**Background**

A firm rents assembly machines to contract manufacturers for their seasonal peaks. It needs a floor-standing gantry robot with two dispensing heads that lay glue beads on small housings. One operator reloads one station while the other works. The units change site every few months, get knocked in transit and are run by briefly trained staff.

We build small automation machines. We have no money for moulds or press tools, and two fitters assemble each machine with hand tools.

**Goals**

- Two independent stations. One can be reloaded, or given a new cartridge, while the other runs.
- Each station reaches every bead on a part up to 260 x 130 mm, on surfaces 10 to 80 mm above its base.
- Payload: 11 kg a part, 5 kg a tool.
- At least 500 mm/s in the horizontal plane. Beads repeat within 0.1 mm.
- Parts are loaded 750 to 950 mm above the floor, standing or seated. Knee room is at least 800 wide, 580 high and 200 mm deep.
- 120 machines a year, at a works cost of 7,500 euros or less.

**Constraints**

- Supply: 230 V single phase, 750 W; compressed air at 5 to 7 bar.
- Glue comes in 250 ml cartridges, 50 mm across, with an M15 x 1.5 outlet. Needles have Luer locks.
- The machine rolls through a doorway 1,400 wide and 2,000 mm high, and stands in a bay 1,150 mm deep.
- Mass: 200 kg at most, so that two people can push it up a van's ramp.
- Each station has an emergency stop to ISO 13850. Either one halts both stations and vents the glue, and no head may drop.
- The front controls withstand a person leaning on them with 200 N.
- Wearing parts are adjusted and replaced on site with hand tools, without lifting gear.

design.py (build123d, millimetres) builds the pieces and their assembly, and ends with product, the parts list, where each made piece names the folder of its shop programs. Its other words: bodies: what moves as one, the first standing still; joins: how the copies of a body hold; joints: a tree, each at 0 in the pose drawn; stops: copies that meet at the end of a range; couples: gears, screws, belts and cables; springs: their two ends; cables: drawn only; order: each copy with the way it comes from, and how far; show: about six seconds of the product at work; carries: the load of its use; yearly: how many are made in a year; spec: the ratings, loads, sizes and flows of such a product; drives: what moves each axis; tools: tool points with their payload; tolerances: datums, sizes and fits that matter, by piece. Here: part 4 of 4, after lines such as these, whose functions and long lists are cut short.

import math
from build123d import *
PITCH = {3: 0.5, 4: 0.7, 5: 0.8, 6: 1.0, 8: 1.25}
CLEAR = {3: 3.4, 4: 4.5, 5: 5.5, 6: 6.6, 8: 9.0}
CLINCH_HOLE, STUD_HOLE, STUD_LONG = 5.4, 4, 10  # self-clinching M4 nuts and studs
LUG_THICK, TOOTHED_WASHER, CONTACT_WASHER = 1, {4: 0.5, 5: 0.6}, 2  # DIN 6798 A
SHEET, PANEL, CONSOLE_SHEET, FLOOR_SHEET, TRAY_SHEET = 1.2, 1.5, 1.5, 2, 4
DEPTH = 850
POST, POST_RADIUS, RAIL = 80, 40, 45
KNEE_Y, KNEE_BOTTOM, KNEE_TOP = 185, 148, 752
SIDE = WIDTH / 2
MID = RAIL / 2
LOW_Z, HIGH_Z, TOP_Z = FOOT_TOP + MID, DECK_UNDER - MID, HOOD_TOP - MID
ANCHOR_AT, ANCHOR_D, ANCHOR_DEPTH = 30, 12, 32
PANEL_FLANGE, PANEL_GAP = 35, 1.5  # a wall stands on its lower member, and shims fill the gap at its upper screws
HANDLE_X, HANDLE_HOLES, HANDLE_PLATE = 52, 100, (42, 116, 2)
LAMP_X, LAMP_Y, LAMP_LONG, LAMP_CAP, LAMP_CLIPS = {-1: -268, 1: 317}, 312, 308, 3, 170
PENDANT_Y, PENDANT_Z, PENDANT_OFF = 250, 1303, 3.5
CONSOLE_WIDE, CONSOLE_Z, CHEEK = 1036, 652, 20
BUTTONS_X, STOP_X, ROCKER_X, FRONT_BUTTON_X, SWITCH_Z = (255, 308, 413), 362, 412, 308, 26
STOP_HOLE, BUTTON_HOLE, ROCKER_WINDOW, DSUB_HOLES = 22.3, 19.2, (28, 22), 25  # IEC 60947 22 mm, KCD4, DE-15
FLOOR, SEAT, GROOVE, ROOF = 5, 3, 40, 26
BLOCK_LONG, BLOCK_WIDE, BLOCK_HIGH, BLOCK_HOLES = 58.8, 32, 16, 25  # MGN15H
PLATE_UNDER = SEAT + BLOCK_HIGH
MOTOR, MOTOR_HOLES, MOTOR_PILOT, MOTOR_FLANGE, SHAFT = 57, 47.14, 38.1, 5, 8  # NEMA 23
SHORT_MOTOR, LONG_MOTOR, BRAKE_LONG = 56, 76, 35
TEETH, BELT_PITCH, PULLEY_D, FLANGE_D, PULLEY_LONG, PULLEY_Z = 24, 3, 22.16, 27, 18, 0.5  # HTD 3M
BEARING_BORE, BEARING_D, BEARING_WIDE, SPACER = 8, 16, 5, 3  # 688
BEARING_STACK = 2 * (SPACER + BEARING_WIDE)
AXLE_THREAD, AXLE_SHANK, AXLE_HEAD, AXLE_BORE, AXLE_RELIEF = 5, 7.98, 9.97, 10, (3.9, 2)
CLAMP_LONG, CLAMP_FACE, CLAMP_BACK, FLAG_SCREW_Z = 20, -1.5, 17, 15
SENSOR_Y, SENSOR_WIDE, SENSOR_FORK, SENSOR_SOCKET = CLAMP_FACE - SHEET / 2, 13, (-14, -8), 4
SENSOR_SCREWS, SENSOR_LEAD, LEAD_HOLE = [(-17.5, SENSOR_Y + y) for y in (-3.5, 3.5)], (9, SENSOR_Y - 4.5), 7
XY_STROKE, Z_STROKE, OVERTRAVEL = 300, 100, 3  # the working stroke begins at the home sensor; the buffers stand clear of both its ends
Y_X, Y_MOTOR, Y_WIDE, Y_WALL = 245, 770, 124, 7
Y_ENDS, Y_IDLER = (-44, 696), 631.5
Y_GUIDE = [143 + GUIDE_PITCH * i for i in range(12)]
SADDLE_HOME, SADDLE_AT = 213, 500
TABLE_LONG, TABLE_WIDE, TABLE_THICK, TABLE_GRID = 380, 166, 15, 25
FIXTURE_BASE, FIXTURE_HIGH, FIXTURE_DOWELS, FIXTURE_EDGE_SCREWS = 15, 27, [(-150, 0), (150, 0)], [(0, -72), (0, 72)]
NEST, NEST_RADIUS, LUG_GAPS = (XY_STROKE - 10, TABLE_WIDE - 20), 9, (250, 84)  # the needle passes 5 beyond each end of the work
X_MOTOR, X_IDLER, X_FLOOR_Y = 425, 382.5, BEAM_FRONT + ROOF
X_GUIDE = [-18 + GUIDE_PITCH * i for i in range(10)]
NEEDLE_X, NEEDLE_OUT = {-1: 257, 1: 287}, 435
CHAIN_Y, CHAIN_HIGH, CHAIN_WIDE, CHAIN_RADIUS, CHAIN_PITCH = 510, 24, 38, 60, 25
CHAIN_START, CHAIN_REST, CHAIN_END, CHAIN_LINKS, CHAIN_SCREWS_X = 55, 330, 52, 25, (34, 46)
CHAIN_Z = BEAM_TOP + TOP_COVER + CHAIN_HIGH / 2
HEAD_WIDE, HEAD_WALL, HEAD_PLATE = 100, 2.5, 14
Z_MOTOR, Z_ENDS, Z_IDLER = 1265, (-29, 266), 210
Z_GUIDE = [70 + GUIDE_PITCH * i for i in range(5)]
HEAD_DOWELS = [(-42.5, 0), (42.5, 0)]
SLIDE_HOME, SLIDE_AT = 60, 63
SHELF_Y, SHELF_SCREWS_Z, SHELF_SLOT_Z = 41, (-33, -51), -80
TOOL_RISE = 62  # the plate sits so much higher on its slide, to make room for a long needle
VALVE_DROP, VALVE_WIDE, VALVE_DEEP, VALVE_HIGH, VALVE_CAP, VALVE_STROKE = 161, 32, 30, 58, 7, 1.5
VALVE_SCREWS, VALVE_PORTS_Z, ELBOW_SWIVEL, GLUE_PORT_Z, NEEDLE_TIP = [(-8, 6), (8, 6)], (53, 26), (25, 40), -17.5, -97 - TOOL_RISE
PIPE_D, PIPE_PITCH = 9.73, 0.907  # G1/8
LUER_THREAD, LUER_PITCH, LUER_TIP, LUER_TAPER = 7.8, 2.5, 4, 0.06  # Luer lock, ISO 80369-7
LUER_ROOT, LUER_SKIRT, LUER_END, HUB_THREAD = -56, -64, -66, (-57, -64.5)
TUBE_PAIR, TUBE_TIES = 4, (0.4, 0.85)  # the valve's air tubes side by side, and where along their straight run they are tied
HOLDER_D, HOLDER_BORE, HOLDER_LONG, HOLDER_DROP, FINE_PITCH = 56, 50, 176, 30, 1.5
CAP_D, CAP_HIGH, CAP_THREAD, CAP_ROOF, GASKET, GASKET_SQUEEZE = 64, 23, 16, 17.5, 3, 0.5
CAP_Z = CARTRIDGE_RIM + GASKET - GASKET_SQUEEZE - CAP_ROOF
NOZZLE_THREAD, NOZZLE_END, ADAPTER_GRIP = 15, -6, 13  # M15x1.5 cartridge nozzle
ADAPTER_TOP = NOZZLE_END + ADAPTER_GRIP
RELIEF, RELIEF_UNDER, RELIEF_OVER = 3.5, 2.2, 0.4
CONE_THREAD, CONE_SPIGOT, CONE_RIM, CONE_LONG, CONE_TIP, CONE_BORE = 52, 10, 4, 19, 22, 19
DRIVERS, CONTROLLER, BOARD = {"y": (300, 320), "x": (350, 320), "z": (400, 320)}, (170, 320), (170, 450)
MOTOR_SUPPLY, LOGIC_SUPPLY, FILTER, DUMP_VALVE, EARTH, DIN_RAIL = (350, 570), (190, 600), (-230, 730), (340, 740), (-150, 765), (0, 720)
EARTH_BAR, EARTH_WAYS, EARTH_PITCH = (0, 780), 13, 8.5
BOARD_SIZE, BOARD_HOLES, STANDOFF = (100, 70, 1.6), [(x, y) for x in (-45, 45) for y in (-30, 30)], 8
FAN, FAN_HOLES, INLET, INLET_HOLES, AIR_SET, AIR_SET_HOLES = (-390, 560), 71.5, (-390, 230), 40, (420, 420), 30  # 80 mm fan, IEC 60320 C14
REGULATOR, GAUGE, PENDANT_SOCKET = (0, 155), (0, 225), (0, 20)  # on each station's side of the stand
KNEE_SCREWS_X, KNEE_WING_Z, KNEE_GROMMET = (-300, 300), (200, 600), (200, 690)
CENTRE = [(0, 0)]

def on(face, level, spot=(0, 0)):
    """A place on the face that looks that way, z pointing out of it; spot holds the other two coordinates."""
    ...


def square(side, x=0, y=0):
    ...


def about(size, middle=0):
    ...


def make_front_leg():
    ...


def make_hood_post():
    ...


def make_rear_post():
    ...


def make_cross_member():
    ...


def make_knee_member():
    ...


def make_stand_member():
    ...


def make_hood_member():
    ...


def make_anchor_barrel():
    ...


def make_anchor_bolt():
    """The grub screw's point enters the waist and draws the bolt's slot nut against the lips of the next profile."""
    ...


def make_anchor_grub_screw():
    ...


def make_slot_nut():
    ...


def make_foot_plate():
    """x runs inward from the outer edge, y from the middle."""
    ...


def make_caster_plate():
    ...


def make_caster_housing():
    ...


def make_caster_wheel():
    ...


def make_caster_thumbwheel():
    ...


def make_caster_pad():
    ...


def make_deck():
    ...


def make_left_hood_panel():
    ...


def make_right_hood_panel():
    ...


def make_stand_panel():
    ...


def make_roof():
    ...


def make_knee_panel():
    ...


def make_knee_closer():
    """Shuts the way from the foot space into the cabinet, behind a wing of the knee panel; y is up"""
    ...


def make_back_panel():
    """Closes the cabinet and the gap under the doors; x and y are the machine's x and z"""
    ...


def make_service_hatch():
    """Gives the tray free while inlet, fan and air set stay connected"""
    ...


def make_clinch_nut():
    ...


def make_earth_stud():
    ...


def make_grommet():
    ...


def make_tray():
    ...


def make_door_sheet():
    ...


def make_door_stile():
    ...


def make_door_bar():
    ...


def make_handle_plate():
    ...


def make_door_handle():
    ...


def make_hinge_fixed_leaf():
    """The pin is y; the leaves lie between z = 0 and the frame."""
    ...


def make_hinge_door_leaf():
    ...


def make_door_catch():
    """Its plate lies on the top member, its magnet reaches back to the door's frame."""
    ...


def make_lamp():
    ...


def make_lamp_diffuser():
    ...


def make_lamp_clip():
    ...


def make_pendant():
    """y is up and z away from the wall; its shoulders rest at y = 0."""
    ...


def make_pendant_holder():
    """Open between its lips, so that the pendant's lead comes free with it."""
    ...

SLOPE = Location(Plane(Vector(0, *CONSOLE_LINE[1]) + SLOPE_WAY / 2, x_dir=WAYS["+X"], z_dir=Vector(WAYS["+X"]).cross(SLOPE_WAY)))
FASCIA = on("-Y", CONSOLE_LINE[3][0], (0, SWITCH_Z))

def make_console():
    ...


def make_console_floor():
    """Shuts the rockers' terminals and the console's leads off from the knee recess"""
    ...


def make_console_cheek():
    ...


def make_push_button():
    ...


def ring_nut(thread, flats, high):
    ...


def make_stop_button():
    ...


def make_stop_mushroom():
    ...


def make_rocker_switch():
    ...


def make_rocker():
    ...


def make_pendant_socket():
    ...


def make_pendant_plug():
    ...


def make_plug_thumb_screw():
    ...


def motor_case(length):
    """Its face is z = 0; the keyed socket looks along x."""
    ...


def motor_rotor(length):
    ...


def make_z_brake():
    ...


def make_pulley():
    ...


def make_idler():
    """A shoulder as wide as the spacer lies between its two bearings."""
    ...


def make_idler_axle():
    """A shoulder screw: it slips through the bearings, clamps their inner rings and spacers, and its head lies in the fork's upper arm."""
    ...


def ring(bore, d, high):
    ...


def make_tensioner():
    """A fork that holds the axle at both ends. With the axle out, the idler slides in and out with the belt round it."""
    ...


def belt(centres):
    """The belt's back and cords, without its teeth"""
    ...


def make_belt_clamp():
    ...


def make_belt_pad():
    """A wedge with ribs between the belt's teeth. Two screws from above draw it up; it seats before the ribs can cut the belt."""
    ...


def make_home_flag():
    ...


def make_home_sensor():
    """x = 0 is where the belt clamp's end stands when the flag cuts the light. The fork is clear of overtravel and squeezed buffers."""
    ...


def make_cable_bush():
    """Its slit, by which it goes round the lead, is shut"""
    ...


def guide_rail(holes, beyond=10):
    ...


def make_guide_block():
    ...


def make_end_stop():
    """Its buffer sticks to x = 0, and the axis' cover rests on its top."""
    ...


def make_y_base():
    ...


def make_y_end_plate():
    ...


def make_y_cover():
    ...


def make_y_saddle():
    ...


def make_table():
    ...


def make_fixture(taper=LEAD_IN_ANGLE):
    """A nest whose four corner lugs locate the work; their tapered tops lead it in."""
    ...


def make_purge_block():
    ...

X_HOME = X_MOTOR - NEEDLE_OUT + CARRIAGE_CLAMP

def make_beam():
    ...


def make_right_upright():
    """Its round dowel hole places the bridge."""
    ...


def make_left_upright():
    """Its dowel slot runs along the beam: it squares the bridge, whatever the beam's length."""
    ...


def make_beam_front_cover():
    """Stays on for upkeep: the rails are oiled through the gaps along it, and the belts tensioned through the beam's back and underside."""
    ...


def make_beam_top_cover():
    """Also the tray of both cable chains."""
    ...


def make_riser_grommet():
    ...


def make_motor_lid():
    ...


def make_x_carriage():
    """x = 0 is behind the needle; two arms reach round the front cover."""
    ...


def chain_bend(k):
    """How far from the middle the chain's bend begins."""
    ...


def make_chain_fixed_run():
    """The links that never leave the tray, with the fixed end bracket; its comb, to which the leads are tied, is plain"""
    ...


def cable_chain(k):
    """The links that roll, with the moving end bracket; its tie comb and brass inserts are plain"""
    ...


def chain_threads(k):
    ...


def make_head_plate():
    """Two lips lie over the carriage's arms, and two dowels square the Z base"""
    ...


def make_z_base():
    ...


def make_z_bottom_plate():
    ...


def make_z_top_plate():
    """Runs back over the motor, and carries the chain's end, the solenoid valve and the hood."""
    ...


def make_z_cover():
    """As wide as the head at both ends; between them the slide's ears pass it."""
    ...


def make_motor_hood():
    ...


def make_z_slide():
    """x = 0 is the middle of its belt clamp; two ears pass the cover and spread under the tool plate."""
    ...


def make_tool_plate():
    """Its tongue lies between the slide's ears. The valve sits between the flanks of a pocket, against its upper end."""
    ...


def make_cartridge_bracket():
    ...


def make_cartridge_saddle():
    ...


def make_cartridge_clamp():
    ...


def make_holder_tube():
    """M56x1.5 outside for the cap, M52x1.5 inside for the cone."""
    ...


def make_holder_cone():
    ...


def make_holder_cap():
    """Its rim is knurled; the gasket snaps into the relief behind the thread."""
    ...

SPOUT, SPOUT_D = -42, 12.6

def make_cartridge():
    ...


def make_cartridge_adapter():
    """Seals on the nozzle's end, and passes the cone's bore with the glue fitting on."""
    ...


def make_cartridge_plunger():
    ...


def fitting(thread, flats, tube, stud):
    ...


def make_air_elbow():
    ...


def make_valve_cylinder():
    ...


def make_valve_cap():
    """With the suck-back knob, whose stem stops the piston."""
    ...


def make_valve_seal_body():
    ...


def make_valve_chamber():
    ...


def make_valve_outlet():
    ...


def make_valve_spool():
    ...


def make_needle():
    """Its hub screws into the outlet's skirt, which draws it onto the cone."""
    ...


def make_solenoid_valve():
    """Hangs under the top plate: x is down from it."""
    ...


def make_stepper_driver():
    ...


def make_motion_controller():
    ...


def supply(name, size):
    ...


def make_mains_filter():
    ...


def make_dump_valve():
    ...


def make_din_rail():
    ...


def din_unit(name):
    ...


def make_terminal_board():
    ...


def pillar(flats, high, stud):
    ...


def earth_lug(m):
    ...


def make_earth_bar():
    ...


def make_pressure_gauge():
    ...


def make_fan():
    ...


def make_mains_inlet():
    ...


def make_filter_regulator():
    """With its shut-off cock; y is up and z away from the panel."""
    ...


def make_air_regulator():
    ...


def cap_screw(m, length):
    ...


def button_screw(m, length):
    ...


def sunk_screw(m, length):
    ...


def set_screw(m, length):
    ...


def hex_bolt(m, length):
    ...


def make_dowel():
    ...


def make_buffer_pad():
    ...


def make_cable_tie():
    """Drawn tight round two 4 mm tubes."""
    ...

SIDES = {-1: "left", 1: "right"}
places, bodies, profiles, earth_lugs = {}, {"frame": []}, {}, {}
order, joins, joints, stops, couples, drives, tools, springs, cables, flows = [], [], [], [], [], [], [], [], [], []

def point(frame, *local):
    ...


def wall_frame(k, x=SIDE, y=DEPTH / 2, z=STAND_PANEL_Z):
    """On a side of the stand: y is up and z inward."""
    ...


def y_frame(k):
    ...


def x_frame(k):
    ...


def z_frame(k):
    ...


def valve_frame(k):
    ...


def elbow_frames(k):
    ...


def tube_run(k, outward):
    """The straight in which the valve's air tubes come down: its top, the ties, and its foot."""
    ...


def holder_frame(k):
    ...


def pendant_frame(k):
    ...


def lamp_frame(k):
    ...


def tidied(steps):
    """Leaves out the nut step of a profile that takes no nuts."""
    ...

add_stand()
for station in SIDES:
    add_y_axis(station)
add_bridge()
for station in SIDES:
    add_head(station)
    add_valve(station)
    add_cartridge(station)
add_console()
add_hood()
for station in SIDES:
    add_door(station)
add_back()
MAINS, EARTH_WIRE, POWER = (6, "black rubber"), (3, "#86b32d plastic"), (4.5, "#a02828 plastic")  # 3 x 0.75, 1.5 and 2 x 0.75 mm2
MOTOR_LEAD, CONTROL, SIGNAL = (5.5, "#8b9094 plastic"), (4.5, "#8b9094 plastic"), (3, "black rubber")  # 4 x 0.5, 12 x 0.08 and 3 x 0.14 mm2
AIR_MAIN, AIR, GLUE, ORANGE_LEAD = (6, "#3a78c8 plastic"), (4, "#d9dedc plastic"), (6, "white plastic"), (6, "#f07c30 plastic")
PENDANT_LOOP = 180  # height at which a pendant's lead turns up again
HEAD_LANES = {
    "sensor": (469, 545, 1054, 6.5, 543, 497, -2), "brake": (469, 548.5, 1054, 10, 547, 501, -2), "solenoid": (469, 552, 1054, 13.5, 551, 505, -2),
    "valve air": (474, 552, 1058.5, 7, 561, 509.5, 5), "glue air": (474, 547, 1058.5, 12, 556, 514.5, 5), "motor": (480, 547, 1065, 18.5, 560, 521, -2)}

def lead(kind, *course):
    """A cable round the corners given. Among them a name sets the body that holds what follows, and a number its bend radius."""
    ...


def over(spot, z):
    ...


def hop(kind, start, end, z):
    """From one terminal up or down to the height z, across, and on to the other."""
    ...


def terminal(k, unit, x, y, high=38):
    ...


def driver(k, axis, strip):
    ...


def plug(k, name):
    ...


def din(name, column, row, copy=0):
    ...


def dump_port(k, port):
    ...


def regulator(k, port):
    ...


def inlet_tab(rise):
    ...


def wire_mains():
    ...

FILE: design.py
def earth_way(number):
    return terminal(1, EARTH_BAR, EARTH_PITCH * number, 0, 12)


def wire_earth():
    """The inlet's earth pin goes straight to the bar. Each lug has a wire of its own from there; the hatch's is long enough to set it aside."""
    pin = inlet_tab(12)
    lead(EARTH_WIRE, pin, (INLET[0], 790, pin[2]), over(earth_way(-6), pin[2]), earth_way(-6))
    hop(EARTH_WIRE, din("Terminal block", 0, 1), earth_way(0), 170)
    for name, number, level in (("Tray-1", -5, 265), ("Back panel-1", -4, 330), ("Stand panel-1", -3, 345), ("Service hatch-1", -2, 600),
                                ("Deck-1", -1, 640), ("Knee panel-1", 1, 670), ("Stand panel-2", 4, 345), ("frame", 5, 200)):
        start, lug = earth_way(number), earth_lugs[name]
        lead(EARTH_WIRE, start, over(start, level), point(lug, 36, 0, 45), point(lug, 36, 0, 2), point(lug, 16, 0, 2))


def wire_tray(k):
    step = 3.5 * k
    hop(MAINS, terminal(k, LOGIC_SUPPLY, -k * 12.5, 42.5), din("Contactor", k, -1), 215 + step)
    hop(MAINS, din("Contactor", k, 1), din("Contactor", k, -1, 1), 215 + step)
    hop(MAINS, din("Contactor", k, 1, 1), terminal(k, MOTOR_SUPPLY, 2.5, 100.5), 255 + step)
    hop(CONTROL, plug(k, "stop"), din("Safety relay", 1 + k, 1), 275 + step)
    hop(SIGNAL, plug(k, "air"), terminal(k, DUMP_VALVE, -60, 0, 35), 190)
    hop(SIGNAL, plug(k, "ready"), driver(k, "z", "ready"), 280)
    for axis, column, supply_z, steps_z in (("y", -1, 215, 215), ("x", 0, 215, 220), ("z", 1, 225, 235)):
        hop(POWER, terminal(k, MOTOR_SUPPLY, 15 * k * column, -100.5), driver(k, axis, "supply"), supply_z)
        hop(CONTROL, terminal(k, CONTROLLER, k * (25 - 15 * column), -45), driver(k, axis, "steps"), steps_z)
    hop(POWER, terminal(k, LOGIC_SUPPLY, -7.5, -42.5), plug(k, "supply"), 175)
    hop(POWER, terminal(k, LOGIC_SUPPLY, 7.5, -42.5), terminal(k, CONTROLLER, 45, 45), 265)
    hop(CONTROL, plug(k, "controller"), terminal(k, CONTROLLER, 0, 45), 180)


def wire_console(k):
    at = Pos(0, 0, CONSOLE_Z)

    def through_knee(kind, start, y, column, row, level, end):
        x, z, behind = k * (KNEE_GROMMET[0] + 7 * column), KNEE_GROMMET[1] + 7 * row, KNEE_Y + 37 + 7 * row
        past_board = [(k * 95, BOARD[1], level)] * (end[1] > BOARD[1] + BOARD_SIZE[1])
        lead(kind, *start, (start[-1][0], y, start[-1][2]), (x, y + 25, z), (x, behind, z), (x, behind, level), *past_board, over(end, level), end)

    def on_slope(x):
        corner = point(at * SLOPE, k * x, 0, -30)
        return [point(at * SLOPE, k * x, 0, -22), corner, over(corner, 695)]

    def on_fascia(x, deep):
        return [point(at * FASCIA, k * x, 0, -deep)]

    through_knee(SIGNAL, on_slope(BUTTONS_X[0]), 30, -1, 1, 445, plug(k, "start"))
    through_knee(SIGNAL, on_fascia(FRONT_BUTTON_X, 22), 30, -1, -1, 245, plug(k, "purge"))
    through_knee(SIGNAL, on_slope(BUTTONS_X[1]), 50, -1 / 3, 1, 330, plug(k, "pause"))
    through_knee(CONTROL, on_slope(STOP_X), 70, 0, 0, 275 + 3.5 * k, din("Safety relay", k - 1, -1))
    through_knee(SIGNAL, on_slope(BUTTONS_X[2] - 3), 80, 1 / 3, 1, 365 + 3.5 * k, din("Safety relay", k, -1))
    through_knee(SIGNAL, on_slope(BUTTONS_X[2] + 3), 90, 1, 1, 355, plug(k, "reset"))
    through_knee(MAINS, on_fascia(ROCKER_X - 6, 20), 100, 0, -1, 175 + 3.5 * k, din("Terminal block", k, -1))
    through_knee(MAINS, on_fascia(ROCKER_X + 6, 20), 120, 1, 0, 335, terminal(k, LOGIC_SUPPLY, k * 12.5, 42.5))
    lug = earth_lugs["Console-1" if k > 0 else "Console floor-1"]
    through_knee(EARTH_WIRE, [point(lug, x, 0, 2) for x in (16, 40)], 140, 1, -1, 300, earth_way(2.5 + k / 2))


def wire_pendant(k):
    """From the controller to the socket in the side wall, and from its plug in a loop up to the pendant."""
    socket, pendant = wall_frame(k) * on("-Z", 0, PENDANT_SOCKET), point(pendant_frame(k), 0, -107, 16 + PENDANT_OFF)
    inside, outside, end = point(socket, 0, 0, -45), point(socket, 0, 0, 68), terminal(k, CONTROLLER, -k * 30, -45)
    lead(CONTROL, point(socket, 0, 0, -12), inside, over(end, inside[2]), end)
    lead(ORANGE_LEAD, point(socket, 0, 0, 48), 1000, outside, over(outside, PENDANT_LOOP), over(pendant, PENDANT_LOOP), pendant)


def into_sensor(at, home, behind):
    """The last corners of a home sensor's lead: through the axis' floor and into the sensor."""
    sensor, (x, y) = at * Pos(home - CLAMP_LONG / 2, 0), SENSOR_LEAD
    return [point(sensor, x, y, -behind), point(sensor, x, y, 10), point(sensor, SENSOR_FORK[1] + SENSOR_SOCKET, y, 10)]


def into_beam(k, start, level, x, y, z):
    return [start, over(start, level), (k * x, y, level), (k * x, y, z)]


def wire_axes(k):
    socket, out = (point(y_frame(k), MOTOR / 2 + x, 0, 8 - FLOOR - LONG_MOTOR) for x in (6, 60))
    for kind, start, level, end in ((MOTOR_LEAD, driver(k, "y", "motor"), 220, [out, socket]), (SIGNAL, plug(k, "y"), 175, into_sensor(y_frame(k), SADDLE_HOME, 0)[1:])):
        lead(kind, start, over(start, level), over(end[0], level), *end)
    socket, out = (point(x_frame(k), MOTOR / 2 + x, 0, 8 - FLOOR - SHORT_MOTOR) for x in (6, 50))
    course = into_beam(k, driver(k, "x", "motor"), 220, 480, 554, 1065)
    lead(MOTOR_LEAD, *course, (out[0], *course[-1][1:]), out, socket)
    end = into_sensor(x_frame(k), X_HOME, 22.5)
    lead(SIGNAL, *into_beam(k, plug(k, "x"), 225, 469, end[0][1], 1054), over(end[0], 1054), *end)
    slot, free, post_y, level = k * (SIDE - RAIL + 7), k * (SIDE - RAIL - 4), DEPTH - POST + MID, 270
    lead(SIGNAL, plug(k, "lamp"), over(plug(k, "lamp"), level), (k * 440, post_y, level), (slot, post_y, level), (slot, post_y, TOP_Z - 70), (free, post_y, TOP_Z - 40),
         (free, post_y, TOP_Z), (free, post_y - 35, TOP_Z), (slot, post_y - 65, TOP_Z), (slot, LAMP_Y, TOP_Z), (k * 507, LAMP_Y, TOP_Z + 1), point(lamp_frame(k), LAMP_LONG / 2 + 22, 0, -10))

def wire_head(k):
    head, slide, at = f"{SIDES[k]} head", f"{SIDES[k]} slide", z_frame(k)

    def near(x, y, z):
        return k * (NEEDLE_X[k] + x), y, z

    def through_chain(lane, start, level, end):
        """Up the upright, along the beam, out of the riser and round the chain, to so far outward of the needle."""
        x, y, z, riser_x, riser_y, chain_y, lift = HEAD_LANES[lane]
        low, radius = CHAIN_Z + lift, CHAIN_RADIUS - lift
        high, far = low + 2 * radius, k * (chain_bend(k) + radius)
        return [*into_beam(k, start, level, x, y, z), (k * 300, y, z), (k * 100, riser_y, z), (k * riser_x, riser_y, z), (k * riser_x, riser_y, low + 30 * (lift > 0)),
                (k * riser_x, chain_y, low), (k * CHAIN_REST, chain_y, low), head, radius, (far, chain_y, low), (far, chain_y, high), 0, near(end, chain_y, high)]

    course = through_chain("motor", driver(k, "z", "motor"), 225, 33)
    lead(MOTOR_LEAD, *course, near(35, 541, 1232.5), near(8, 541, 1232.5))
    course, end = through_chain("sensor", plug(k, "z"), 445, 40), into_sensor(at, SLIDE_HOME, 18)
    lead(SIGNAL, *course, near(40, end[0][1], 1226), over(end[0], 1226), *end)
    course = through_chain("brake", plug(k, "brake"), 240, 42)
    lead(SIGNAL, *course, over(course[-1], 1233), near(42, 568, 1233), near(5, 568, 1233))
    course, coil = through_chain("solenoid", plug(k, "valve"), 250, 46), point(at, Z_ENDS[0] + 29, -k * SHELF_Y, -107)
    lead(SIGNAL, *course, over(course[-1], 1219), over(coil, 1219), coil)
    course, inlet = through_chain("valve air", dump_port(k, -1), 245, 38), point(at, Z_ENDS[0] + 27, -k * SHELF_Y, SHELF_SLOT_Z)
    lead(AIR, *course, over(course[-1], 1224), over(inlet, 1224), inlet)
    hop(AIR, dump_port(k, 0), regulator(k, -k), 215)
    wall = wall_frame(k)
    lead(AIR, point(wall, 0, REGULATOR[1] + 18, 30), point(wall, *GAUGE, 30), point(wall, *GAUGE, 12))
    course, cap = through_chain("glue air", regulator(k, k), 500, 42), point(holder_frame(k), 0, 0, CAP_Z + CAP_HIGH + 6)
    lead(AIR, *course, near(42, 548, 1266), 200, near(42, 548, 1385 + TOOL_RISE), near(-50, 430, 1425 + TOOL_RISE), slide, over(cap, 1415 + TOOL_RISE), cap)
    for elbow, z, lower in zip(elbow_frames(k), about(14, SHELF_SLOT_Z)[::-1], (0, 1)):
        outlet, bow = point(at, Z_ENDS[0], -k * SHELF_Y, z), 1335 + TOOL_RISE + 12 * lower  # the tube bows forward, with slack for the whole Z stroke
        top, *run = tube_run(k, TUBE_PAIR * lower)
        lead(AIR, head, outlet, 200, over(outlet, bow), near(10, 370, bow + 10), slide, 60, top, 0, *run, *[point(elbow, 0, 30, 9)] * lower, point(elbow, 0, 6, 9))
    spout, inlet = point(holder_frame(k), 0, 0, SPOUT - 6), point(valve_frame(k), -k * 20, 0, GLUE_PORT_Z)
    lead(GLUE, slide, spout, 200, over(spout, inlet[2] + 45), near(-60, *inlet[1:]), inlet)


wire_mains()
wire_earth()
for station in SIDES:
    wire_tray(station)
    wire_console(station)
    wire_pendant(station)
    wire_axes(station)
    wire_head(station)


def both(seconds, across=None, **axes):
    """across: how far the needles stand outward of the tables' middles."""
    move = {f"{side} {axis}": value for side in SIDES.values() for axis, value in axes.items()}
    if across is not None:
        move.update({f"{side} x": k * (Y_X + across - NEEDLE_X[k]) for k, side in SIDES.items()})
    return {"move": move, "seconds": seconds}


BEAD_X = NEST[1] / 2 - 5
BEAD_FROM, BEAD_TO = about(NEST[0] - 10, SADDLE_AT - SADDLE_HOME - XY_STROKE / 2)
show = [both(0.6, across=BEAD_X, y=BEAD_FROM), both(0.7, z=-92), both(0.1, valve=VALVE_STROKE),
        both(1.2, y=BEAD_TO), both(0.7, across=-BEAD_X), both(1.2, y=BEAD_FROM), both(0.7, across=BEAD_X),
        both(0.1, valve=0), both(0.7, z=0), both(0.6, x=0, y=0)]


# ================================================================ the product
MACHINED, EXTRUDED, FOLDING, STEEL = "aluminium 6061-T6", "aluminium 6063-T6", "aluminium 5052-H32", "steel DC01"
SILVER, PALE, GREY, WHITE = "#cfd6d8 anodised", "#e6e7e4 anodised", "#c3ccc9 paint", "#e9edec paint"
ANCHOR, HINGE, GUIDE = "central anchor connector, 45 series", "profile hinge 50 x 68", "MGN15H linear guide"
CASTER, LAMP, CARTRIDGE = "levelling swivel caster, 250 kg", "LED batten lamp 24 V 5 W", "glue cartridge 250 ml with M15 nozzle and plunger"
STOP, ROCKER = "22 mm short-body emergency stop button, two NC contacts", "KCD4 two-pole rocker switch 250 V 16 A"
X_STEPPER, Y_STEPPER = "NEMA 23 stepper motor 1.2 N m, 3 A", "NEMA 23 stepper motor 2 N m, 4 A"
Z_STEPPER = "NEMA 23 stepper motor 2 N m, 4 A, with 24 V power-off brake 2 N m"
IDLER = "toothed idler pulley HTD 3M, 24 teeth, 15 wide, on two sealed 688 ball bearings with spacers"
VALVE = "suck-back glue valve with pneumatic cylinder, bore 20"
CHAIN, CHAIN_TOP = "cable chain 18 x 31, R60, 25 links, ends with brass inserts", 2 * CHAIN_RADIUS + CHAIN_HIGH / 2
SCREW_STANDARDS = {"Cap screw": "ISO4762", "Button screw": "ISO7380", "Sunk screw": "ISO10642", "Set screw": "ISO4026", "Hex bolt": "ISO4017"}


def threads(face, level, spots, d, depth, pitch=None, male=False):
    seats = [on(face, level, spot) for spot in spots]
    return [{"male": male, "d": d, "pitch": pitch or PITCH[d], "from": point(seat), "to": point(seat, 0, 0, -depth)} for seat in seats]


def made(name, material, finish, **more):
    return name, {"folder": name.lower().replace(" ", "_"), "material": material, "finish": finish, **more}


def bought(name, what, material, finish, grams, **more):
    return name, {"bought": what, "material": material, "finish": finish, "grams": grams, **more}


def standard_screws():
    return [(name, {"bought": name.split(",")[0].replace(kind, standard), "finish": "blackened steel"}) for name in places for kind, standard in SCREW_STANDARDS.items() if name.startswith(kind)]


def held(*spots, size="js6"):
    """Diameters that fit, held close about the size as drawn."""
    return {"general": "ISO 2768-mK", "features": [{"at": list(spot), "size": size} for spot in spots]}


def copies(name, piece):
    return [place * piece for place in places[name]]


if __name__ == "__main__":
    assembly = Compound(children=[
        *copies("Front leg", make_front_leg()),  # Front leg
        *copies("Hood post", make_hood_post()),  # Hood post
        *copies("Rear post", make_rear_post()),  # Rear post
        *copies("Cross member", make_cross_member()),  # Cross member
        *copies("Knee member", make_knee_member()),  # Knee member
        *copies("Stand member", make_stand_member()),  # Stand member
        *copies("Hood member", make_hood_member()),  # Hood member
        *copies("Foot plate", make_foot_plate()),  # Foot plate
        *copies("Deck", make_deck()),  # Deck
        *copies("Left hood panel", make_left_hood_panel()),  # Left hood panel
        *copies("Right hood panel", make_right_hood_panel()),  # Right hood panel
        *copies("Stand panel", make_stand_panel()),  # Stand panel
        *copies("Roof", make_roof()),  # Roof
        *copies("Knee panel", make_knee_panel()),  # Knee panel
        *copies("Knee closer", make_knee_closer()),  # Knee closer
        *copies("Back panel", make_back_panel()),  # Back panel
        *copies("Tray", make_tray()),  # Tray
        *copies("Door sheet", make_door_sheet()),  # Door sheet
        *copies("Door stile", make_door_stile()),  # Door stile
        *copies("Door bar", make_door_bar()),  # Door bar
        *copies("Handle plate", make_handle_plate()),  # Handle plate
        *copies("Pendant holder", make_pendant_holder()),  # Pendant holder
        *copies("Console", make_console()),  # Console
        *copies("Console cheek", make_console_cheek()),  # Console cheek
        *copies("Console floor", make_console_floor()),  # Console floor
        *copies("Service hatch", make_service_hatch()),  # Service hatch
        *copies("End stop", make_end_stop()),  # End stop
        *copies("Idler", make_idler()),  # Idler
        *copies("Idler axle", make_idler_axle()),  # Idler axle
        *copies("Tensioner", make_tensioner()),  # Tensioner
        *copies("Belt clamp", make_belt_clamp()),  # Belt clamp
        *copies("Belt pad", make_belt_pad()),  # Belt pad
        *copies("Home flag", make_home_flag()),  # Home flag
        *copies("Y base", make_y_base()),  # Y base
        *copies("Y end plate", make_y_end_plate()),  # Y end plate
        *copies("Y cover", make_y_cover()),  # Y cover
        *copies("Y saddle", make_y_saddle()),  # Y saddle
        *copies("Table", make_table()),  # Table
        *copies("Fixture", make_fixture()),  # Fixture
        *copies("Purge block", make_purge_block()),  # Purge block
        *copies("Beam", make_beam()),  # Beam
        *copies("Left upright", make_left_upright()),  # Left upright
        *copies("Right upright", make_right_upright()),  # Right upright
        *copies("Beam front cover", make_beam_front_cover()),  # Beam front cover
        *copies("Beam top cover", make_beam_top_cover()),  # Beam top cover
        *copies("Motor lid", make_motor_lid()),  # Motor lid
        *copies("X carriage", make_x_carriage()),  # X carriage
        *copies("Head plate", make_head_plate()),  # Head plate
        *copies("Z base", make_z_base()),  # Z base
        *copies("Z top plate", make_z_top_plate()),  # Z top plate
        *copies("Z bottom plate", make_z_bottom_plate()),  # Z bottom plate
        *copies("Z cover", make_z_cover()),  # Z cover
        *copies("Motor hood", make_motor_hood()),  # Motor hood
        *copies("Z slide", make_z_slide()),  # Z slide
        *copies("Tool plate", make_tool_plate()),  # Tool plate
        *copies("Cartridge bracket", make_cartridge_bracket()),  # Cartridge bracket
        *copies("Cartridge saddle", make_cartridge_saddle()),  # Cartridge saddle
        *copies("Cartridge clamp", make_cartridge_clamp()),  # Cartridge clamp
        *copies("Holder tube", make_holder_tube()),  # Holder tube
        *copies("Holder cone", make_holder_cone()),  # Holder cone
        *copies("Holder cap", make_holder_cap()),  # Holder cap
        *copies("Terminal board", make_terminal_board()),  # Terminal board
        *copies("Anchor barrel", make_anchor_barrel()),  # Anchor barrel
        *copies("Anchor bolt", make_anchor_bolt()),  # Anchor bolt
        *copies("Anchor grub screw", make_anchor_grub_screw()),  # Anchor grub screw
        *copies("Slot nut", make_slot_nut()),  # Slot nut
        *copies("Caster plate", make_caster_plate()),  # Caster plate
        *copies("Caster housing", make_caster_housing()),  # Caster housing
        *copies("Caster wheel", make_caster_wheel()),  # Caster wheel
        *copies("Caster thumbwheel", make_caster_thumbwheel()),  # Caster thumbwheel
        *copies("Caster pad", make_caster_pad()),  # Caster pad
        *copies("Grommet", make_grommet()),  # Grommet
        *copies("Door handle", make_door_handle()),  # Door handle
        *copies("Hinge fixed leaf", make_hinge_fixed_leaf()),  # Hinge fixed leaf
        *copies("Hinge door leaf", make_hinge_door_leaf()),  # Hinge door leaf
        *copies("Door catch", make_door_catch()),  # Door catch
        *copies("Lamp", make_lamp()),  # Lamp
        *copies("Lamp diffuser", make_lamp_diffuser()),  # Lamp diffuser
        *copies("Lamp clip", make_lamp_clip()),  # Lamp clip
        *copies("Pendant", make_pendant()),  # Pendant
        *copies("Pendant socket", make_pendant_socket()),  # Pendant socket
        *copies("Pendant plug", make_pendant_plug()),  # Pendant plug
        *copies("Push button", make_push_button()),  # Push button
        *copies("Button nut", ring_nut(19, 22, 3)),  # Button nut
        *copies("Stop button", make_stop_button()),  # Stop button
        *copies("Stop mushroom", make_stop_mushroom()),  # Stop mushroom
        *copies("Panel nut", ring_nut(22, 27, 5)),  # Panel nut
        *copies("Rocker switch", make_rocker_switch()),  # Rocker switch
        *copies("Rocker", make_rocker()),  # Rocker
        *copies("X motor", motor_case(SHORT_MOTOR)),  # X motor
        *copies("X motor rotor", motor_rotor(SHORT_MOTOR)),  # X motor rotor
        *copies("Y motor", motor_case(LONG_MOTOR)),  # Y motor
        *copies("Y motor rotor", motor_rotor(LONG_MOTOR)),  # Y motor rotor
        *copies("Z motor", motor_case(LONG_MOTOR)),  # Z motor
        *copies("Z motor rotor", motor_rotor(LONG_MOTOR)),  # Z motor rotor
        *copies("Z brake", make_z_brake()),  # Z brake
        *copies("Pulley", make_pulley()),  # Pulley
        *copies("X belt", belt(X_IDLER)),  # X belt
        *copies("Y belt", belt(Y_IDLER)),  # Y belt
        *copies("Z belt", belt(Z_IDLER)),  # Z belt
        *copies("X rail", guide_rail(X_GUIDE)),  # X rail
        *copies("Y rail", guide_rail(Y_GUIDE, 15)),  # Y rail
        *copies("Z rail", guide_rail(Z_GUIDE)),  # Z rail
        *copies("Guide block", make_guide_block()),  # Guide block
        *copies("Riser grommet", make_riser_grommet()),  # Riser grommet
        *copies("Cable bush", make_cable_bush()),  # Cable bush
        *copies("Home sensor", make_home_sensor()),  # Home sensor
        *copies("Chain fixed run", make_chain_fixed_run()),  # Chain fixed run
        *copies("Left cable chain", cable_chain(-1)),  # Left cable chain
        *copies("Right cable chain", cable_chain(1)),  # Right cable chain
        *copies("Cartridge", make_cartridge()),  # Cartridge
        *copies("Cartridge plunger", make_cartridge_plunger()),  # Cartridge plunger
        *copies("Cartridge adapter", make_cartridge_adapter()),  # Cartridge adapter
        *copies("Cap gasket", ring(40, HOLDER_D + 0.5, GASKET)),  # Cap gasket
        *copies("Glue fitting", fitting(PIPE_D, 12, 6, 6)),  # Glue fitting
        *copies("Air fitting", fitting(5, 10, 4, 5)),  # Air fitting
        *copies("Air elbow", make_air_elbow()),  # Air elbow
        *copies("Valve cylinder", make_valve_cylinder()),  # Valve cylinder
        *copies("Valve cap", make_valve_cap()),  # Valve cap
        *copies("Valve seal body", make_valve_seal_body()),  # Valve seal body
        *copies("Valve chamber", make_valve_chamber()),  # Valve chamber
        *copies("Valve outlet", make_valve_outlet()),  # Valve outlet
        *copies("Valve spool", make_valve_spool()),  # Valve spool
        *copies("Valve spring", ring(9, 11, 28)),  # Valve spring
        *copies("Needle", make_needle()),  # Needle
        *copies("Solenoid valve", make_solenoid_valve()),  # Solenoid valve
        *copies("Stepper driver", make_stepper_driver()),  # Stepper driver
        *copies("Motion controller", make_motion_controller()),  # Motion controller
        *copies("Motor supply", supply("Motor supply", (115, 215, 30))),  # Motor supply
        *copies("Logic supply", supply("Logic supply", (97, 99, 30))),  # Logic supply
        *copies("Mains filter", make_mains_filter()),  # Mains filter
        *copies("Dump valve", make_dump_valve()),  # Dump valve
        *copies("DIN rail", make_din_rail()),  # DIN rail
        *copies("Circuit breaker", din_unit("Circuit breaker")),  # Circuit breaker
        *copies("Terminal block", din_unit("Terminal block")),  # Terminal block
        *copies("Contactor", din_unit("Contactor")),  # Contactor
        *copies("Safety relay", din_unit("Safety relay")),  # Safety relay
        *copies("Safety supply", din_unit("Safety supply")),  # Safety supply
        *copies("Earth bar", make_earth_bar()),  # Earth bar
        *copies("Frame earth lug", earth_lug(5)),  # Frame earth lug
        *copies("Earth stud", make_earth_stud()),  # Earth stud
        *copies("Clinch nut", make_clinch_nut()),  # Clinch nut
        *copies("Pressure gauge", make_pressure_gauge()),  # Pressure gauge
        *copies("Jack post", pillar(5, 5, 6)),  # Jack post
        *copies("Plug thumb screw", make_plug_thumb_screw()),  # Plug thumb screw
        *copies("Board pillar", pillar(5.5, STANDOFF, 5)),  # Board pillar
        *copies("Earth lug", earth_lug(4)),  # Earth lug
        *copies("Fan", make_fan()),  # Fan
        *copies("Mains inlet", make_mains_inlet()),  # Mains inlet
        *copies("Filter regulator", make_filter_regulator()),  # Filter regulator
        *copies("Air regulator", make_air_regulator()),  # Air regulator
        *copies("Bearing inner ring", ring(BEARING_BORE, 10.6, BEARING_WIDE)),  # Bearing inner ring
        *copies("Bearing outer ring", ring(10.7, BEARING_D, BEARING_WIDE)),  # Bearing outer ring
        *copies("Idler spacer", ring(BEARING_BORE, 10.4, SPACER)),  # Idler spacer
        *copies("Panel shim", ring(CLEAR[5], 18, PANEL_GAP)),  # Panel shim
        *copies("Contact washer", ring(5.3, 20, CONTACT_WASHER)),  # Contact washer
        *copies("Toothed washer M4", ring(4.3, 8, TOOTHED_WASHER[4])),  # Toothed washer M4
        *copies("Toothed washer M5", ring(5.3, 10, TOOTHED_WASHER[5])),  # Toothed washer M5
        *copies("Cable tie", make_cable_tie()),  # Cable tie
        *copies("Buffer pad", make_buffer_pad()),  # Buffer pad
        *copies("Dowel", make_dowel()),  # Dowel
        *copies("Nut M3", ring_nut(3, 5.5, 2.4)),  # Nut M3
        *copies("Nut M4", ring_nut(4, 7, 3.2)),  # Nut M4
        *copies("Nut M5", ring_nut(5, 8, 4.7)),  # Nut M5
        *copies("Button screw M3x6, thread lock", button_screw(3, 6)),  # Button screw M3x6, thread lock
        *copies("Button screw M3x8, thread lock", button_screw(3, 8)),  # Button screw M3x8, thread lock
        *copies("Button screw M3x12, thread lock", button_screw(3, 12)),  # Button screw M3x12, thread lock
        *copies("Button screw M4x6", button_screw(4, 6)),  # Button screw M4x6
        *copies("Button screw M4x8", button_screw(4, 8)),  # Button screw M4x8
        *copies("Button screw M4x12", button_screw(4, 12)),  # Button screw M4x12
        *copies("Button screw M4x30", button_screw(4, 30)),  # Button screw M4x30
        *copies("Button screw M5x10", button_screw(5, 10)),  # Button screw M5x10
        *copies("Cap screw M3x6, thread lock", cap_screw(3, 6)),  # Cap screw M3x6, thread lock
        *copies("Cap screw M3x8, thread lock", cap_screw(3, 8)),  # Cap screw M3x8, thread lock
        *copies("Cap screw M3x12, thread lock", cap_screw(3, 12)),  # Cap screw M3x12, thread lock
        *copies("Cap screw M3x16, thread lock", cap_screw(3, 16)),  # Cap screw M3x16, thread lock
        *copies("Cap screw M3x35, thread lock", cap_screw(3, 35)),  # Cap screw M3x35, thread lock
        *copies("Cap screw M4x10, thread lock", cap_screw(4, 10)),  # Cap screw M4x10, thread lock
        *copies("Cap screw M4x12, thread lock", cap_screw(4, 12)),  # Cap screw M4x12, thread lock
        *copies("Cap screw M4x16, thread lock", cap_screw(4, 16)),  # Cap screw M4x16, thread lock
        *copies("Cap screw M4x35, thread lock", cap_screw(4, 35)),  # Cap screw M4x35, thread lock
        *copies("Cap screw M5x16", cap_screw(5, 16)),  # Cap screw M5x16
        *copies("Cap screw M6x16", cap_screw(6, 16)),  # Cap screw M6x16
        *copies("Cap screw M8x25", cap_screw(8, 25)),  # Cap screw M8x25
        *copies("Hex bolt M4x10, thread lock", hex_bolt(4, 10)),  # Hex bolt M4x10, thread lock
        *copies("Hex bolt M5x20, thread lock", hex_bolt(5, 20)),  # Hex bolt M5x20, thread lock
        *copies("Hex bolt M8x12", hex_bolt(8, 12)),  # Hex bolt M8x12
        *copies("Set screw M4x5, thread lock", set_screw(4, 5)),  # Set screw M4x5, thread lock
        *copies("Sunk screw M4x12, thread lock", sunk_screw(4, 12)),  # Sunk screw M4x12, thread lock
        *copies("Sunk screw M5x12", sunk_screw(5, 12)),  # Sunk screw M5x12
        *copies("Sunk screw M5x16", sunk_screw(5, 16)),  # Sunk screw M5x16
        *copies("Sunk screw M5x20", sunk_screw(5, 20)),  # Sunk screw M5x20
        *copies("Sunk screw M8x25", sunk_screw(8, 25)),  # Sunk screw M8x25
    ])

product = {
    "name": "Floor dual-head dispensing gantry robot",
    "yearly": 120,
    "pieces": dict([
        made("Front leg", EXTRUDED, SILVER),
        made("Hood post", EXTRUDED, SILVER),
        made("Rear post", EXTRUDED, SILVER),
        made("Cross member", EXTRUDED, SILVER),
        made("Knee member", EXTRUDED, SILVER),
        made("Stand member", EXTRUDED, SILVER),
        made("Hood member", EXTRUDED, SILVER),
        made("Foot plate", MACHINED, SILVER),
        made("Deck", MACHINED, "#4b5560 anodised"),
        made("Left hood panel", FOLDING, GREY),
        made("Right hood panel", FOLDING, GREY),
        made("Stand panel", FOLDING, GREY),
        made("Roof", FOLDING, GREY),
        made("Knee panel", FOLDING, GREY),
        made("Knee closer", FOLDING, GREY),
        made("Back panel", FOLDING, GREY),
        made("Tray", FOLDING, "aluminium"),
        made("Door sheet", STEEL, GREY),
        made("Door stile", "mild steel S235", GREY),
        made("Door bar", "mild steel S235", GREY),
        made("Handle plate", "stainless steel 304", "stainless steel"),
        made("Pendant holder", STEEL, WHITE),
        made("Console", STEEL, WHITE),
        made("Console cheek", MACHINED, SILVER),
        made("Console floor", FOLDING, GREY),
        made("Service hatch", FOLDING, GREY),
        made("End stop", MACHINED, SILVER),
        made("Idler axle", "stainless steel 303", "stainless steel"),
        made("Tensioner", MACHINED, SILVER),
        made("Belt clamp", MACHINED, SILVER),
        made("Belt pad", MACHINED, SILVER),
        made("Home flag", STEEL, "zinc steel"),
        made("Y base", EXTRUDED, SILVER),
        made("Y end plate", MACHINED, PALE),
        made("Y cover", STEEL, "#262e33 paint"),
        made("Y saddle", MACHINED, SILVER),
        made("Table", MACHINED, "#16222b anodised"),
        made("Fixture", "acetal (POM)", "white plastic"),
        made("Purge block", "phenolic laminate", "#7a3526 plastic"),
        made("Beam", EXTRUDED, SILVER),
        made("Left upright", EXTRUDED, SILVER),
        made("Right upright", EXTRUDED, SILVER),
        made("Beam front cover", FOLDING, SILVER),
        made("Beam top cover", FOLDING, SILVER),
        made("Motor lid", STEEL, GREY),
        made("X carriage", MACHINED, SILVER),
        made("Head plate", MACHINED, SILVER),
        made("Z base", EXTRUDED, PALE),
        made("Z top plate", MACHINED, PALE),
        made("Z bottom plate", MACHINED, PALE),
        made("Z cover", FOLDING, PALE),
        made("Motor hood", STEEL, WHITE),
        made("Z slide", MACHINED, SILVER),
        made("Tool plate", MACHINED, PALE),
        made("Cartridge bracket", MACHINED, PALE),
        made("Cartridge saddle", MACHINED, PALE),
        made("Cartridge clamp", MACHINED, PALE),
        made("Holder tube", MACHINED, PALE, threads=threads("+Z", HOLDER_LONG, CENTRE, HOLDER_D, CAP_THREAD - RELIEF, FINE_PITCH, True)
                        + threads("-Z", 0, CENTRE, CONE_THREAD, CONE_SPIGOT, FINE_PITCH)),
        made("Holder cone", MACHINED, PALE, threads=threads("+Z", CONE_SPIGOT, CENTRE, CONE_THREAD, CONE_SPIGOT - RELIEF, FINE_PITCH, True)),
        made("Holder cap", MACHINED, "#14603a anodised", threads=threads("-Z", 0, CENTRE, HOLDER_D, CAP_ROOF - RELIEF, FINE_PITCH)),
        made("Terminal board", "FR4", "green plastic"),
        bought("Anchor barrel", ANCHOR, "steel", "zinc steel", 15,
               threads=threads("+X", MID - 1.5, [(0, ANCHOR_AT)], 8, 18)),
        bought("Anchor bolt", ANCHOR, "steel", "zinc steel", 10,
               threads=threads("+Z", 2, CENTRE, 5, 10, male=True)),
        bought("Anchor grub screw", ANCHOR, "steel", "blackened steel", 5,
               threads=threads("+X", 18, [(0, ANCHOR_AT)], 8, 14, male=True)),
        bought("Slot nut", "slot nut M5, slot 8", "steel", "zinc steel", 7,
               threads=threads("+Z", -1.5, CENTRE, 5, 6)),
        bought("Caster plate", CASTER, "steel", "zinc steel", 330),
        bought("Caster housing", CASTER, "aluminium", "#e4e4d8 paint", 380),
        bought("Caster wheel", CASTER, "PA6", "#2c3236 plastic", 130),
        bought("Caster thumbwheel", CASTER, "PA6", "#9a2226 plastic", 30),
        bought("Caster pad", CASTER, "rubber NBR", "black rubber", 180),
        bought("Grommet", "grommet for a 30 mm hole", "rubber EPDM", "black rubber", 3),
        bought("Door handle", "bow handle, 100 centres, with brass inserts", "PA6", "black plastic", 35,
               threads=threads("+Z", 0, [(0, y) for y in about(HANDLE_HOLES)], 5, 10)),
        bought("Hinge fixed leaf", HINGE, "zinc", "zinc", 50),
        bought("Hinge door leaf", HINGE, "zinc", "zinc", 50),
        bought("Door catch", "magnetic door catch 40 N", "steel", "#77786c paint", 35),
        bought("Lamp", LAMP, "aluminium", "aluminium", 70),
        bought("Lamp diffuser", LAMP, "PC", "white plastic", 25),
        bought("Lamp clip", "T5 batten spring clip", "stainless spring steel 301", "stainless steel", 3,
               threads=threads("+Z", 0, CENTRE, 4, 4)),
        bought("Pendant", "teach pendant 24 V 3 W", "ABS", "#3d2733 plastic", 420),
        bought("Pendant socket", "D-sub 15 panel socket", "steel", "zinc steel", 8,
               threads=threads("+Z", -PANEL, [(x, 0) for x in about(DSUB_HOLES)], 3, 4)),
        bought("Pendant plug", "D-sub 15 moulded plug", "PVC", "#f07c30 plastic", 25),
        bought("Push button", "19 mm metal push button 24 V, two contacts", "stainless steel 304", "chrome", 20,
               threads=threads("+Z", 0, CENTRE, 19, 14, 1, True)),
        bought("Button nut", "panel nut M19x1", "brass", "chrome", 3,
               threads=threads("-Z", 0, CENTRE, 19, 3, 1)),
        bought("Stop button", STOP, "PA6", "#e8b02a plastic", 35,
               threads=threads("+Z", 0, CENTRE, 22, 22, 1, True)),
        bought("Stop mushroom", STOP, "PA6", "#d8222e plastic", 12),
        bought("Panel nut", "panel nut M22x1", "PA6", "black plastic", 2,
               threads=threads("-Z", 0, CENTRE, 22, 5, 1)),
        bought("Rocker switch", ROCKER, "PA6", "black plastic", 12),
        bought("Rocker", ROCKER, "PC", "#b02a38 plastic", 2),
        bought("X motor", X_STEPPER, "steel", "black paint", 470),
        bought("X motor rotor", X_STEPPER, "steel", "steel", 230),
        bought("Y motor", Y_STEPPER, "steel", "black paint", 700),
        bought("Y motor rotor", Y_STEPPER, "steel", "steel", 350),
        bought("Z motor", Z_STEPPER, "steel", "black paint", 700),
        bought("Z motor rotor", Z_STEPPER, "steel", "steel", 350),
        bought("Z brake", Z_STEPPER, "steel", "zinc steel", 420),
        bought("Pulley", "timing pulley HTD 3M, 24 teeth, 15 wide, bore 8", "aluminium", "aluminium", 16,
               threads=threads("+X", PULLEY_D / 2, [(0, PULLEY_LONG / 2)], 4, 7)),
        bought("X belt", "toothed belt HTD 837-3M-15, 3 mm pitch", "rubber CR", "black rubber", 30),
        bought("Y belt", "toothed belt HTD 1335-3M-15, 3 mm pitch", "rubber CR", "black rubber", 48),
        bought("Z belt", "toothed belt HTD 492-3M-15, 3 mm pitch", "rubber CR", "black rubber", 18),
        bought("X rail", GUIDE, "steel", "steel", 400),
        bought("Y rail", GUIDE, "steel", "steel", 497),
        bought("Z rail", GUIDE, "steel", "steel", 190),
        bought("Guide block", GUIDE, "steel", "steel", 92,
               threads=threads("+Z", BLOCK_HIGH, square(BLOCK_HOLES), 3, 4)),
        bought("Riser grommet", "oblong grommet for a 50 x 30 hole", "rubber EPDM", "black rubber", 4),
        bought("Cable bush", "slit cable grommet bush for a 7 mm hole", "rubber EPDM", "black rubber", 0.3),
        bought("Home sensor", "slotted optical home switch 24 V, NPN, with connector", "PBT-GF30", "black plastic", 4),
        bought("Chain fixed run", CHAIN, "PA6", "#151b22 plastic", 140),
        bought("Left cable chain", CHAIN, "PA6", "#151b22 plastic", 190,
               threads=threads("+Z", CHAIN_TOP, chain_threads(-1), 4, 6)),
        bought("Right cable chain", CHAIN, "PA6", "#151b22 plastic", 190,
               threads=threads("+Z", CHAIN_TOP, chain_threads(1), 4, 6)),
        bought("Cartridge", CARTRIDGE, "HDPE", "white plastic", 40,
               threads=threads("-Z", NOZZLE_END, CENTRE, NOZZLE_THREAD, ADAPTER_GRIP + 2, FINE_PITCH, True)),
        bought("Cartridge adapter", "cartridge outlet adapter M15x1.5 to G1/8", "aluminium", "aluminium", 15,
               threads=threads("+Z", ADAPTER_TOP, CENTRE, NOZZLE_THREAD, ADAPTER_GRIP, FINE_PITCH) + threads("-Z", SPOUT, CENTRE, PIPE_D, 8, PIPE_PITCH)),
        bought("Cartridge plunger", CARTRIDGE, "HDPE", "white plastic", 7),
        bought("Cap gasket", "flat gasket 40 x 56.5 x 3", "rubber NBR", "black rubber", 5),
        bought("Glue fitting", "tube fitting G1/8 for 6 mm", "stainless steel 304", "stainless steel", 12,
               threads=threads("+Z", 0, CENTRE, PIPE_D, 6, PIPE_PITCH, True)),
        bought("Air fitting", "push-in fitting M5 for 4 mm", "brass", "black plastic", 5,
               threads=threads("+Z", 0, CENTRE, 5, 5, male=True)),
        bought("Air elbow", "swivel push-in elbow M5 for 4 mm", "brass", "black plastic", 6,
               threads=threads("+Z", 0, CENTRE, 5, 3.5, male=True)),
        bought("Valve cylinder", VALVE, "aluminium", "#d9803c anodised", 105,
               threads=threads("-Y", -VALVE_DEEP / 2, [(0, z) for z in VALVE_PORTS_Z], 5, 4.5)),
        bought("Valve cap", VALVE, "aluminium", "aluminium", 35),
        bought("Valve seal body", VALVE, "aluminium", "aluminium", 20),
        bought("Valve chamber", VALVE, "aluminium", "#161b26 anodised", 32,
               threads=threads("+X", 14, [(0, GLUE_PORT_Z)], PIPE_D, 8, PIPE_PITCH)),
        bought("Valve outlet", VALVE, "aluminium", "stainless steel", 30,
               threads=threads("-Z", LUER_SKIRT, CENTRE, LUER_THREAD, LUER_ROOT - LUER_SKIRT, LUER_PITCH)),
        bought("Valve spool", VALVE, "stainless steel 420", "stainless steel", 30),
        bought("Valve spring", VALVE, "spring steel", "steel", 2),
        bought("Needle", "Luer-lock dispensing needle 15G, 76 mm long", "stainless steel 304", "stainless steel", 4.6,
               threads=threads("+Z", HUB_THREAD[0], CENTRE, LUER_THREAD, HUB_THREAD[0] - HUB_THREAD[1], LUER_PITCH, True)),
        bought("Solenoid valve", "5/2 solenoid valve 24 V 2.5 W", "aluminium", "black paint", 120,
               threads=threads("-X", 0, [(0, z) for z in SHELF_SCREWS_Z], 4, 8)),
        bought("Stepper driver", "microstep driver 20 to 50 V, 5.6 A peak, with ready output", "aluminium", "black paint", 280),
        bought("Motion controller", "three-axis dispensing controller 24 V 5 W", "steel", "#39424a paint", 450),
        bought("Motor supply", "enclosed power supply 230 V to 48 V 7.3 A", "aluminium", "aluminium", 760),
        bought("Logic supply", "enclosed power supply 230 V to 24 V 3.2 A", "aluminium", "aluminium", 300),
        bought("Mains filter", "mains filter 250 V 10 A", "steel", "zinc steel", 180),
        bought("Dump valve", "3/2 solenoid dump valve 24 V 3 W, normally closed, with two outlets", "aluminium", "aluminium", 260),
        bought("DIN rail", "top-hat rail 35 x 7.5, 320 long", "steel", "zinc steel", 110),
        bought("Circuit breaker", "two-pole circuit breaker D6, 230 V", "PA6 V0", "white plastic", 220),
        bought("Terminal block", "terminal block set L, N, PE, 24 A", "PA6 V0", "grey plastic", 90),
        bought("Contactor", "four-pole contactor 9 A with mirror contact, coil 24 V", "PA6 V0", "grey plastic", 340),
        bought("Safety relay", "two-channel safety relay 24 V with monitored reset, 4 NO and 1 NC", "PA6 V0", "yellow plastic", 300),
        bought("Safety supply", "DIN rail power supply 230 V to 24 V 1.5 A", "PC V0", "grey plastic", 120),
        bought("Earth bar", "earth terminal bar, 13 ways", "brass", "brass", 105),
        bought("Frame earth lug", "earth ring terminal M5", "copper", "tin", 1.5),
        bought("Earth stud", "self-clinching flush stud M4 x 10", "steel", "zinc steel", 1,
               threads=threads("+Z", STUD_LONG, CENTRE, 4, STUD_LONG - 2.4, male=True)),

        bought("Clinch nut", "self-clinching nut M4", "steel", "zinc steel", 0.7,
               threads=threads("+Z", 2, CENTRE, 4, 3.4)),
        bought("Pressure gauge", "panel pressure gauge 0 to 10 bar", "steel", "black paint", 70,
               threads=threads("+Z", 0, CENTRE, 22, 12, 1, True)),
        bought("Jack post", "D-sub jack post M3", "brass", "chrome", 0.9,
               threads=threads("+Z", 5, CENTRE, 3, 4.6) + threads("+Z", 0, CENTRE, 3, 6, male=True)),
        bought("Plug thumb screw", "D-sub thumb screw M3", "steel", "#f07c30 plastic", 2,
               threads=threads("+Z", 8, CENTRE, 3, 7, male=True)),
        bought("Board pillar", "hexagon pillar M3 x 8, male and female", "brass", "brass", 2,
               threads=threads("+Z", STANDOFF, CENTRE, 3, 6) + threads("+Z", 0, CENTRE, 3, 5, male=True)),
        bought("Earth lug", "earth ring terminal M4", "copper", "tin", 1),
        bought("Fan", "fan 80 x 25, 24 V 2 W", "PBT-GF30", "black plastic", 80),
        bought("Mains inlet", "IEC C14 mains inlet socket 230 V with two-pole switch and 10 A fuse", "PA6 V0", "black plastic", 35),
        bought("Filter regulator", "air filter regulator G1/4 with shut-off cock, gauge and twin outlet", "aluminium", "aluminium", 320,
               threads=threads("-Z", 0, [(x, 0) for x in about(AIR_SET_HOLES)], 4, 9)),
        bought("Air regulator", "precision air regulator 0 to 7 bar with backflow valve", "aluminium", "aluminium", 150,
               threads=threads("+Z", 0, CENTRE, 22, 10, 1, True)),
        bought("Idler", IDLER, "aluminium", "aluminium", 9),
        bought("Bearing inner ring", IDLER, "steel", "steel", 1.4),
        bought("Bearing outer ring", IDLER, "steel", "steel", 2.6),
        bought("Idler spacer", IDLER, "steel", "steel", 0.8),
        bought("Buffer pad", "self-adhesive polyurethane buffer 22 x 7 x 8, 80 Shore A", "TPU", "black rubber", 1.5),
        bought("Panel shim", "shim washer 5.5 x 18 x 1.5", "steel", "zinc steel", 2.7),
        bought("Contact washer", "serrated contact washer 5.3 x 20 x 2", "steel", "zinc steel", 4.6),
        bought("Toothed washer M4", "toothed lock washer DIN 6798 A 4.3", "steel", "zinc steel", 0.14),
        bought("Toothed washer M5", "toothed lock washer DIN 6798 A 5.3", "steel", "zinc steel", 0.27),
        bought("Cable tie", "cable tie 4.8 wide", "PA6", "black plastic", 0.3),
        ("Dowel", {"bought": "ISO2338 6x16"}),
        ("Nut M3", {"bought": "ISO4032 M3"}),
        ("Nut M4", {"bought": "ISO4032 M4"}),
        ("Nut M5", {"bought": "ISO4032 M5"}),
        *standard_screws()]),
    "bodies": bodies, "joins": joins, "joints": joints, "stops": stops, "couples": couples, "springs": springs,
    "drives": drives, "tools": tools, "order": tidied(order),
    # Mains: 230 V, 3.3 A; fused inlet with the main switch > filter > breaker > safety supply, and terminals > each station's rocker > its two supplies.
    # Earth: inlet > earth bar > terminals, frame, tray, deck, console, its floor, and each panel of the cabinet. Only 24 and 48 V go above the deck.
    # 48 V, 7.3 A a station, from the motor supply behind two contactors in series > three drivers, 5.6 A peak > X (3 A), Y and Z (4 A) motors by 4 x 0.5 mm2 leads.
    # 24 V, 3.2 A a station, from the logic supply > controller (pendant on its 15-pin lead) and terminal board.
    # 24 V, 1.5 A, from the safety supply > safety relay, both contactors and fan, 0.7 A in all, while the main switch is on.
    # Terminal board: inputs for three home sensors and four buttons, and the lamp's feed (0.2 A). Its outputs for the Z brake (0.2 A), the valve's
    # solenoid (0.1 A) and the station's dump valve (0.13 A) get their 24 V only through a contact of the safety relay.
    # Either stop button opens both channels of that relay. With no controller in the path, the contactors drop, the Z brakes close and the air is vented.
    # The brake's signal also passes the Z driver's ready contact, so the brake closes if that driver trips or loses its 48 V.
    # The relay closes again only on a reset button, with both stops out and both contactors' mirror contacts shut. Its signal contact goes to both controllers.
    # Air: filter regulator > each station's dump valve > its solenoid valve, and its regulator > cartridge. A station whose rocker is off is vented,
    # so its cartridge is changed while the other works. Air and motion come back only after its own reset button.
    "cables": cables,
    "carries": [{"on": [f"Fixture-{n}"], "newtons": 110} for n in (1, 2)],
    "tolerances": {
        "Idler axle": held((AXLE_SHANK / 2, 0, BEARING_STACK / 2), (AXLE_HEAD / 2, 0, PLATE_UNDER + 2), size="js7"),
        "Tensioner": held((0, 0, PLATE_UNDER + 2), size="H7"),
        "Head plate": held(*[(*spot, HEAD_PLATE / 2) for spot in HEAD_DOWELS], size="JS6"),
        "Table": held(*[(*spot, TABLE_THICK / 2) for spot in FIXTURE_DOWELS], size="JS6")},
    "show": show,
    "spec": {"grams": 162000,
             "size": [None, None, 1760], "volts": 230, "watts": 750, "flows": flows},
}
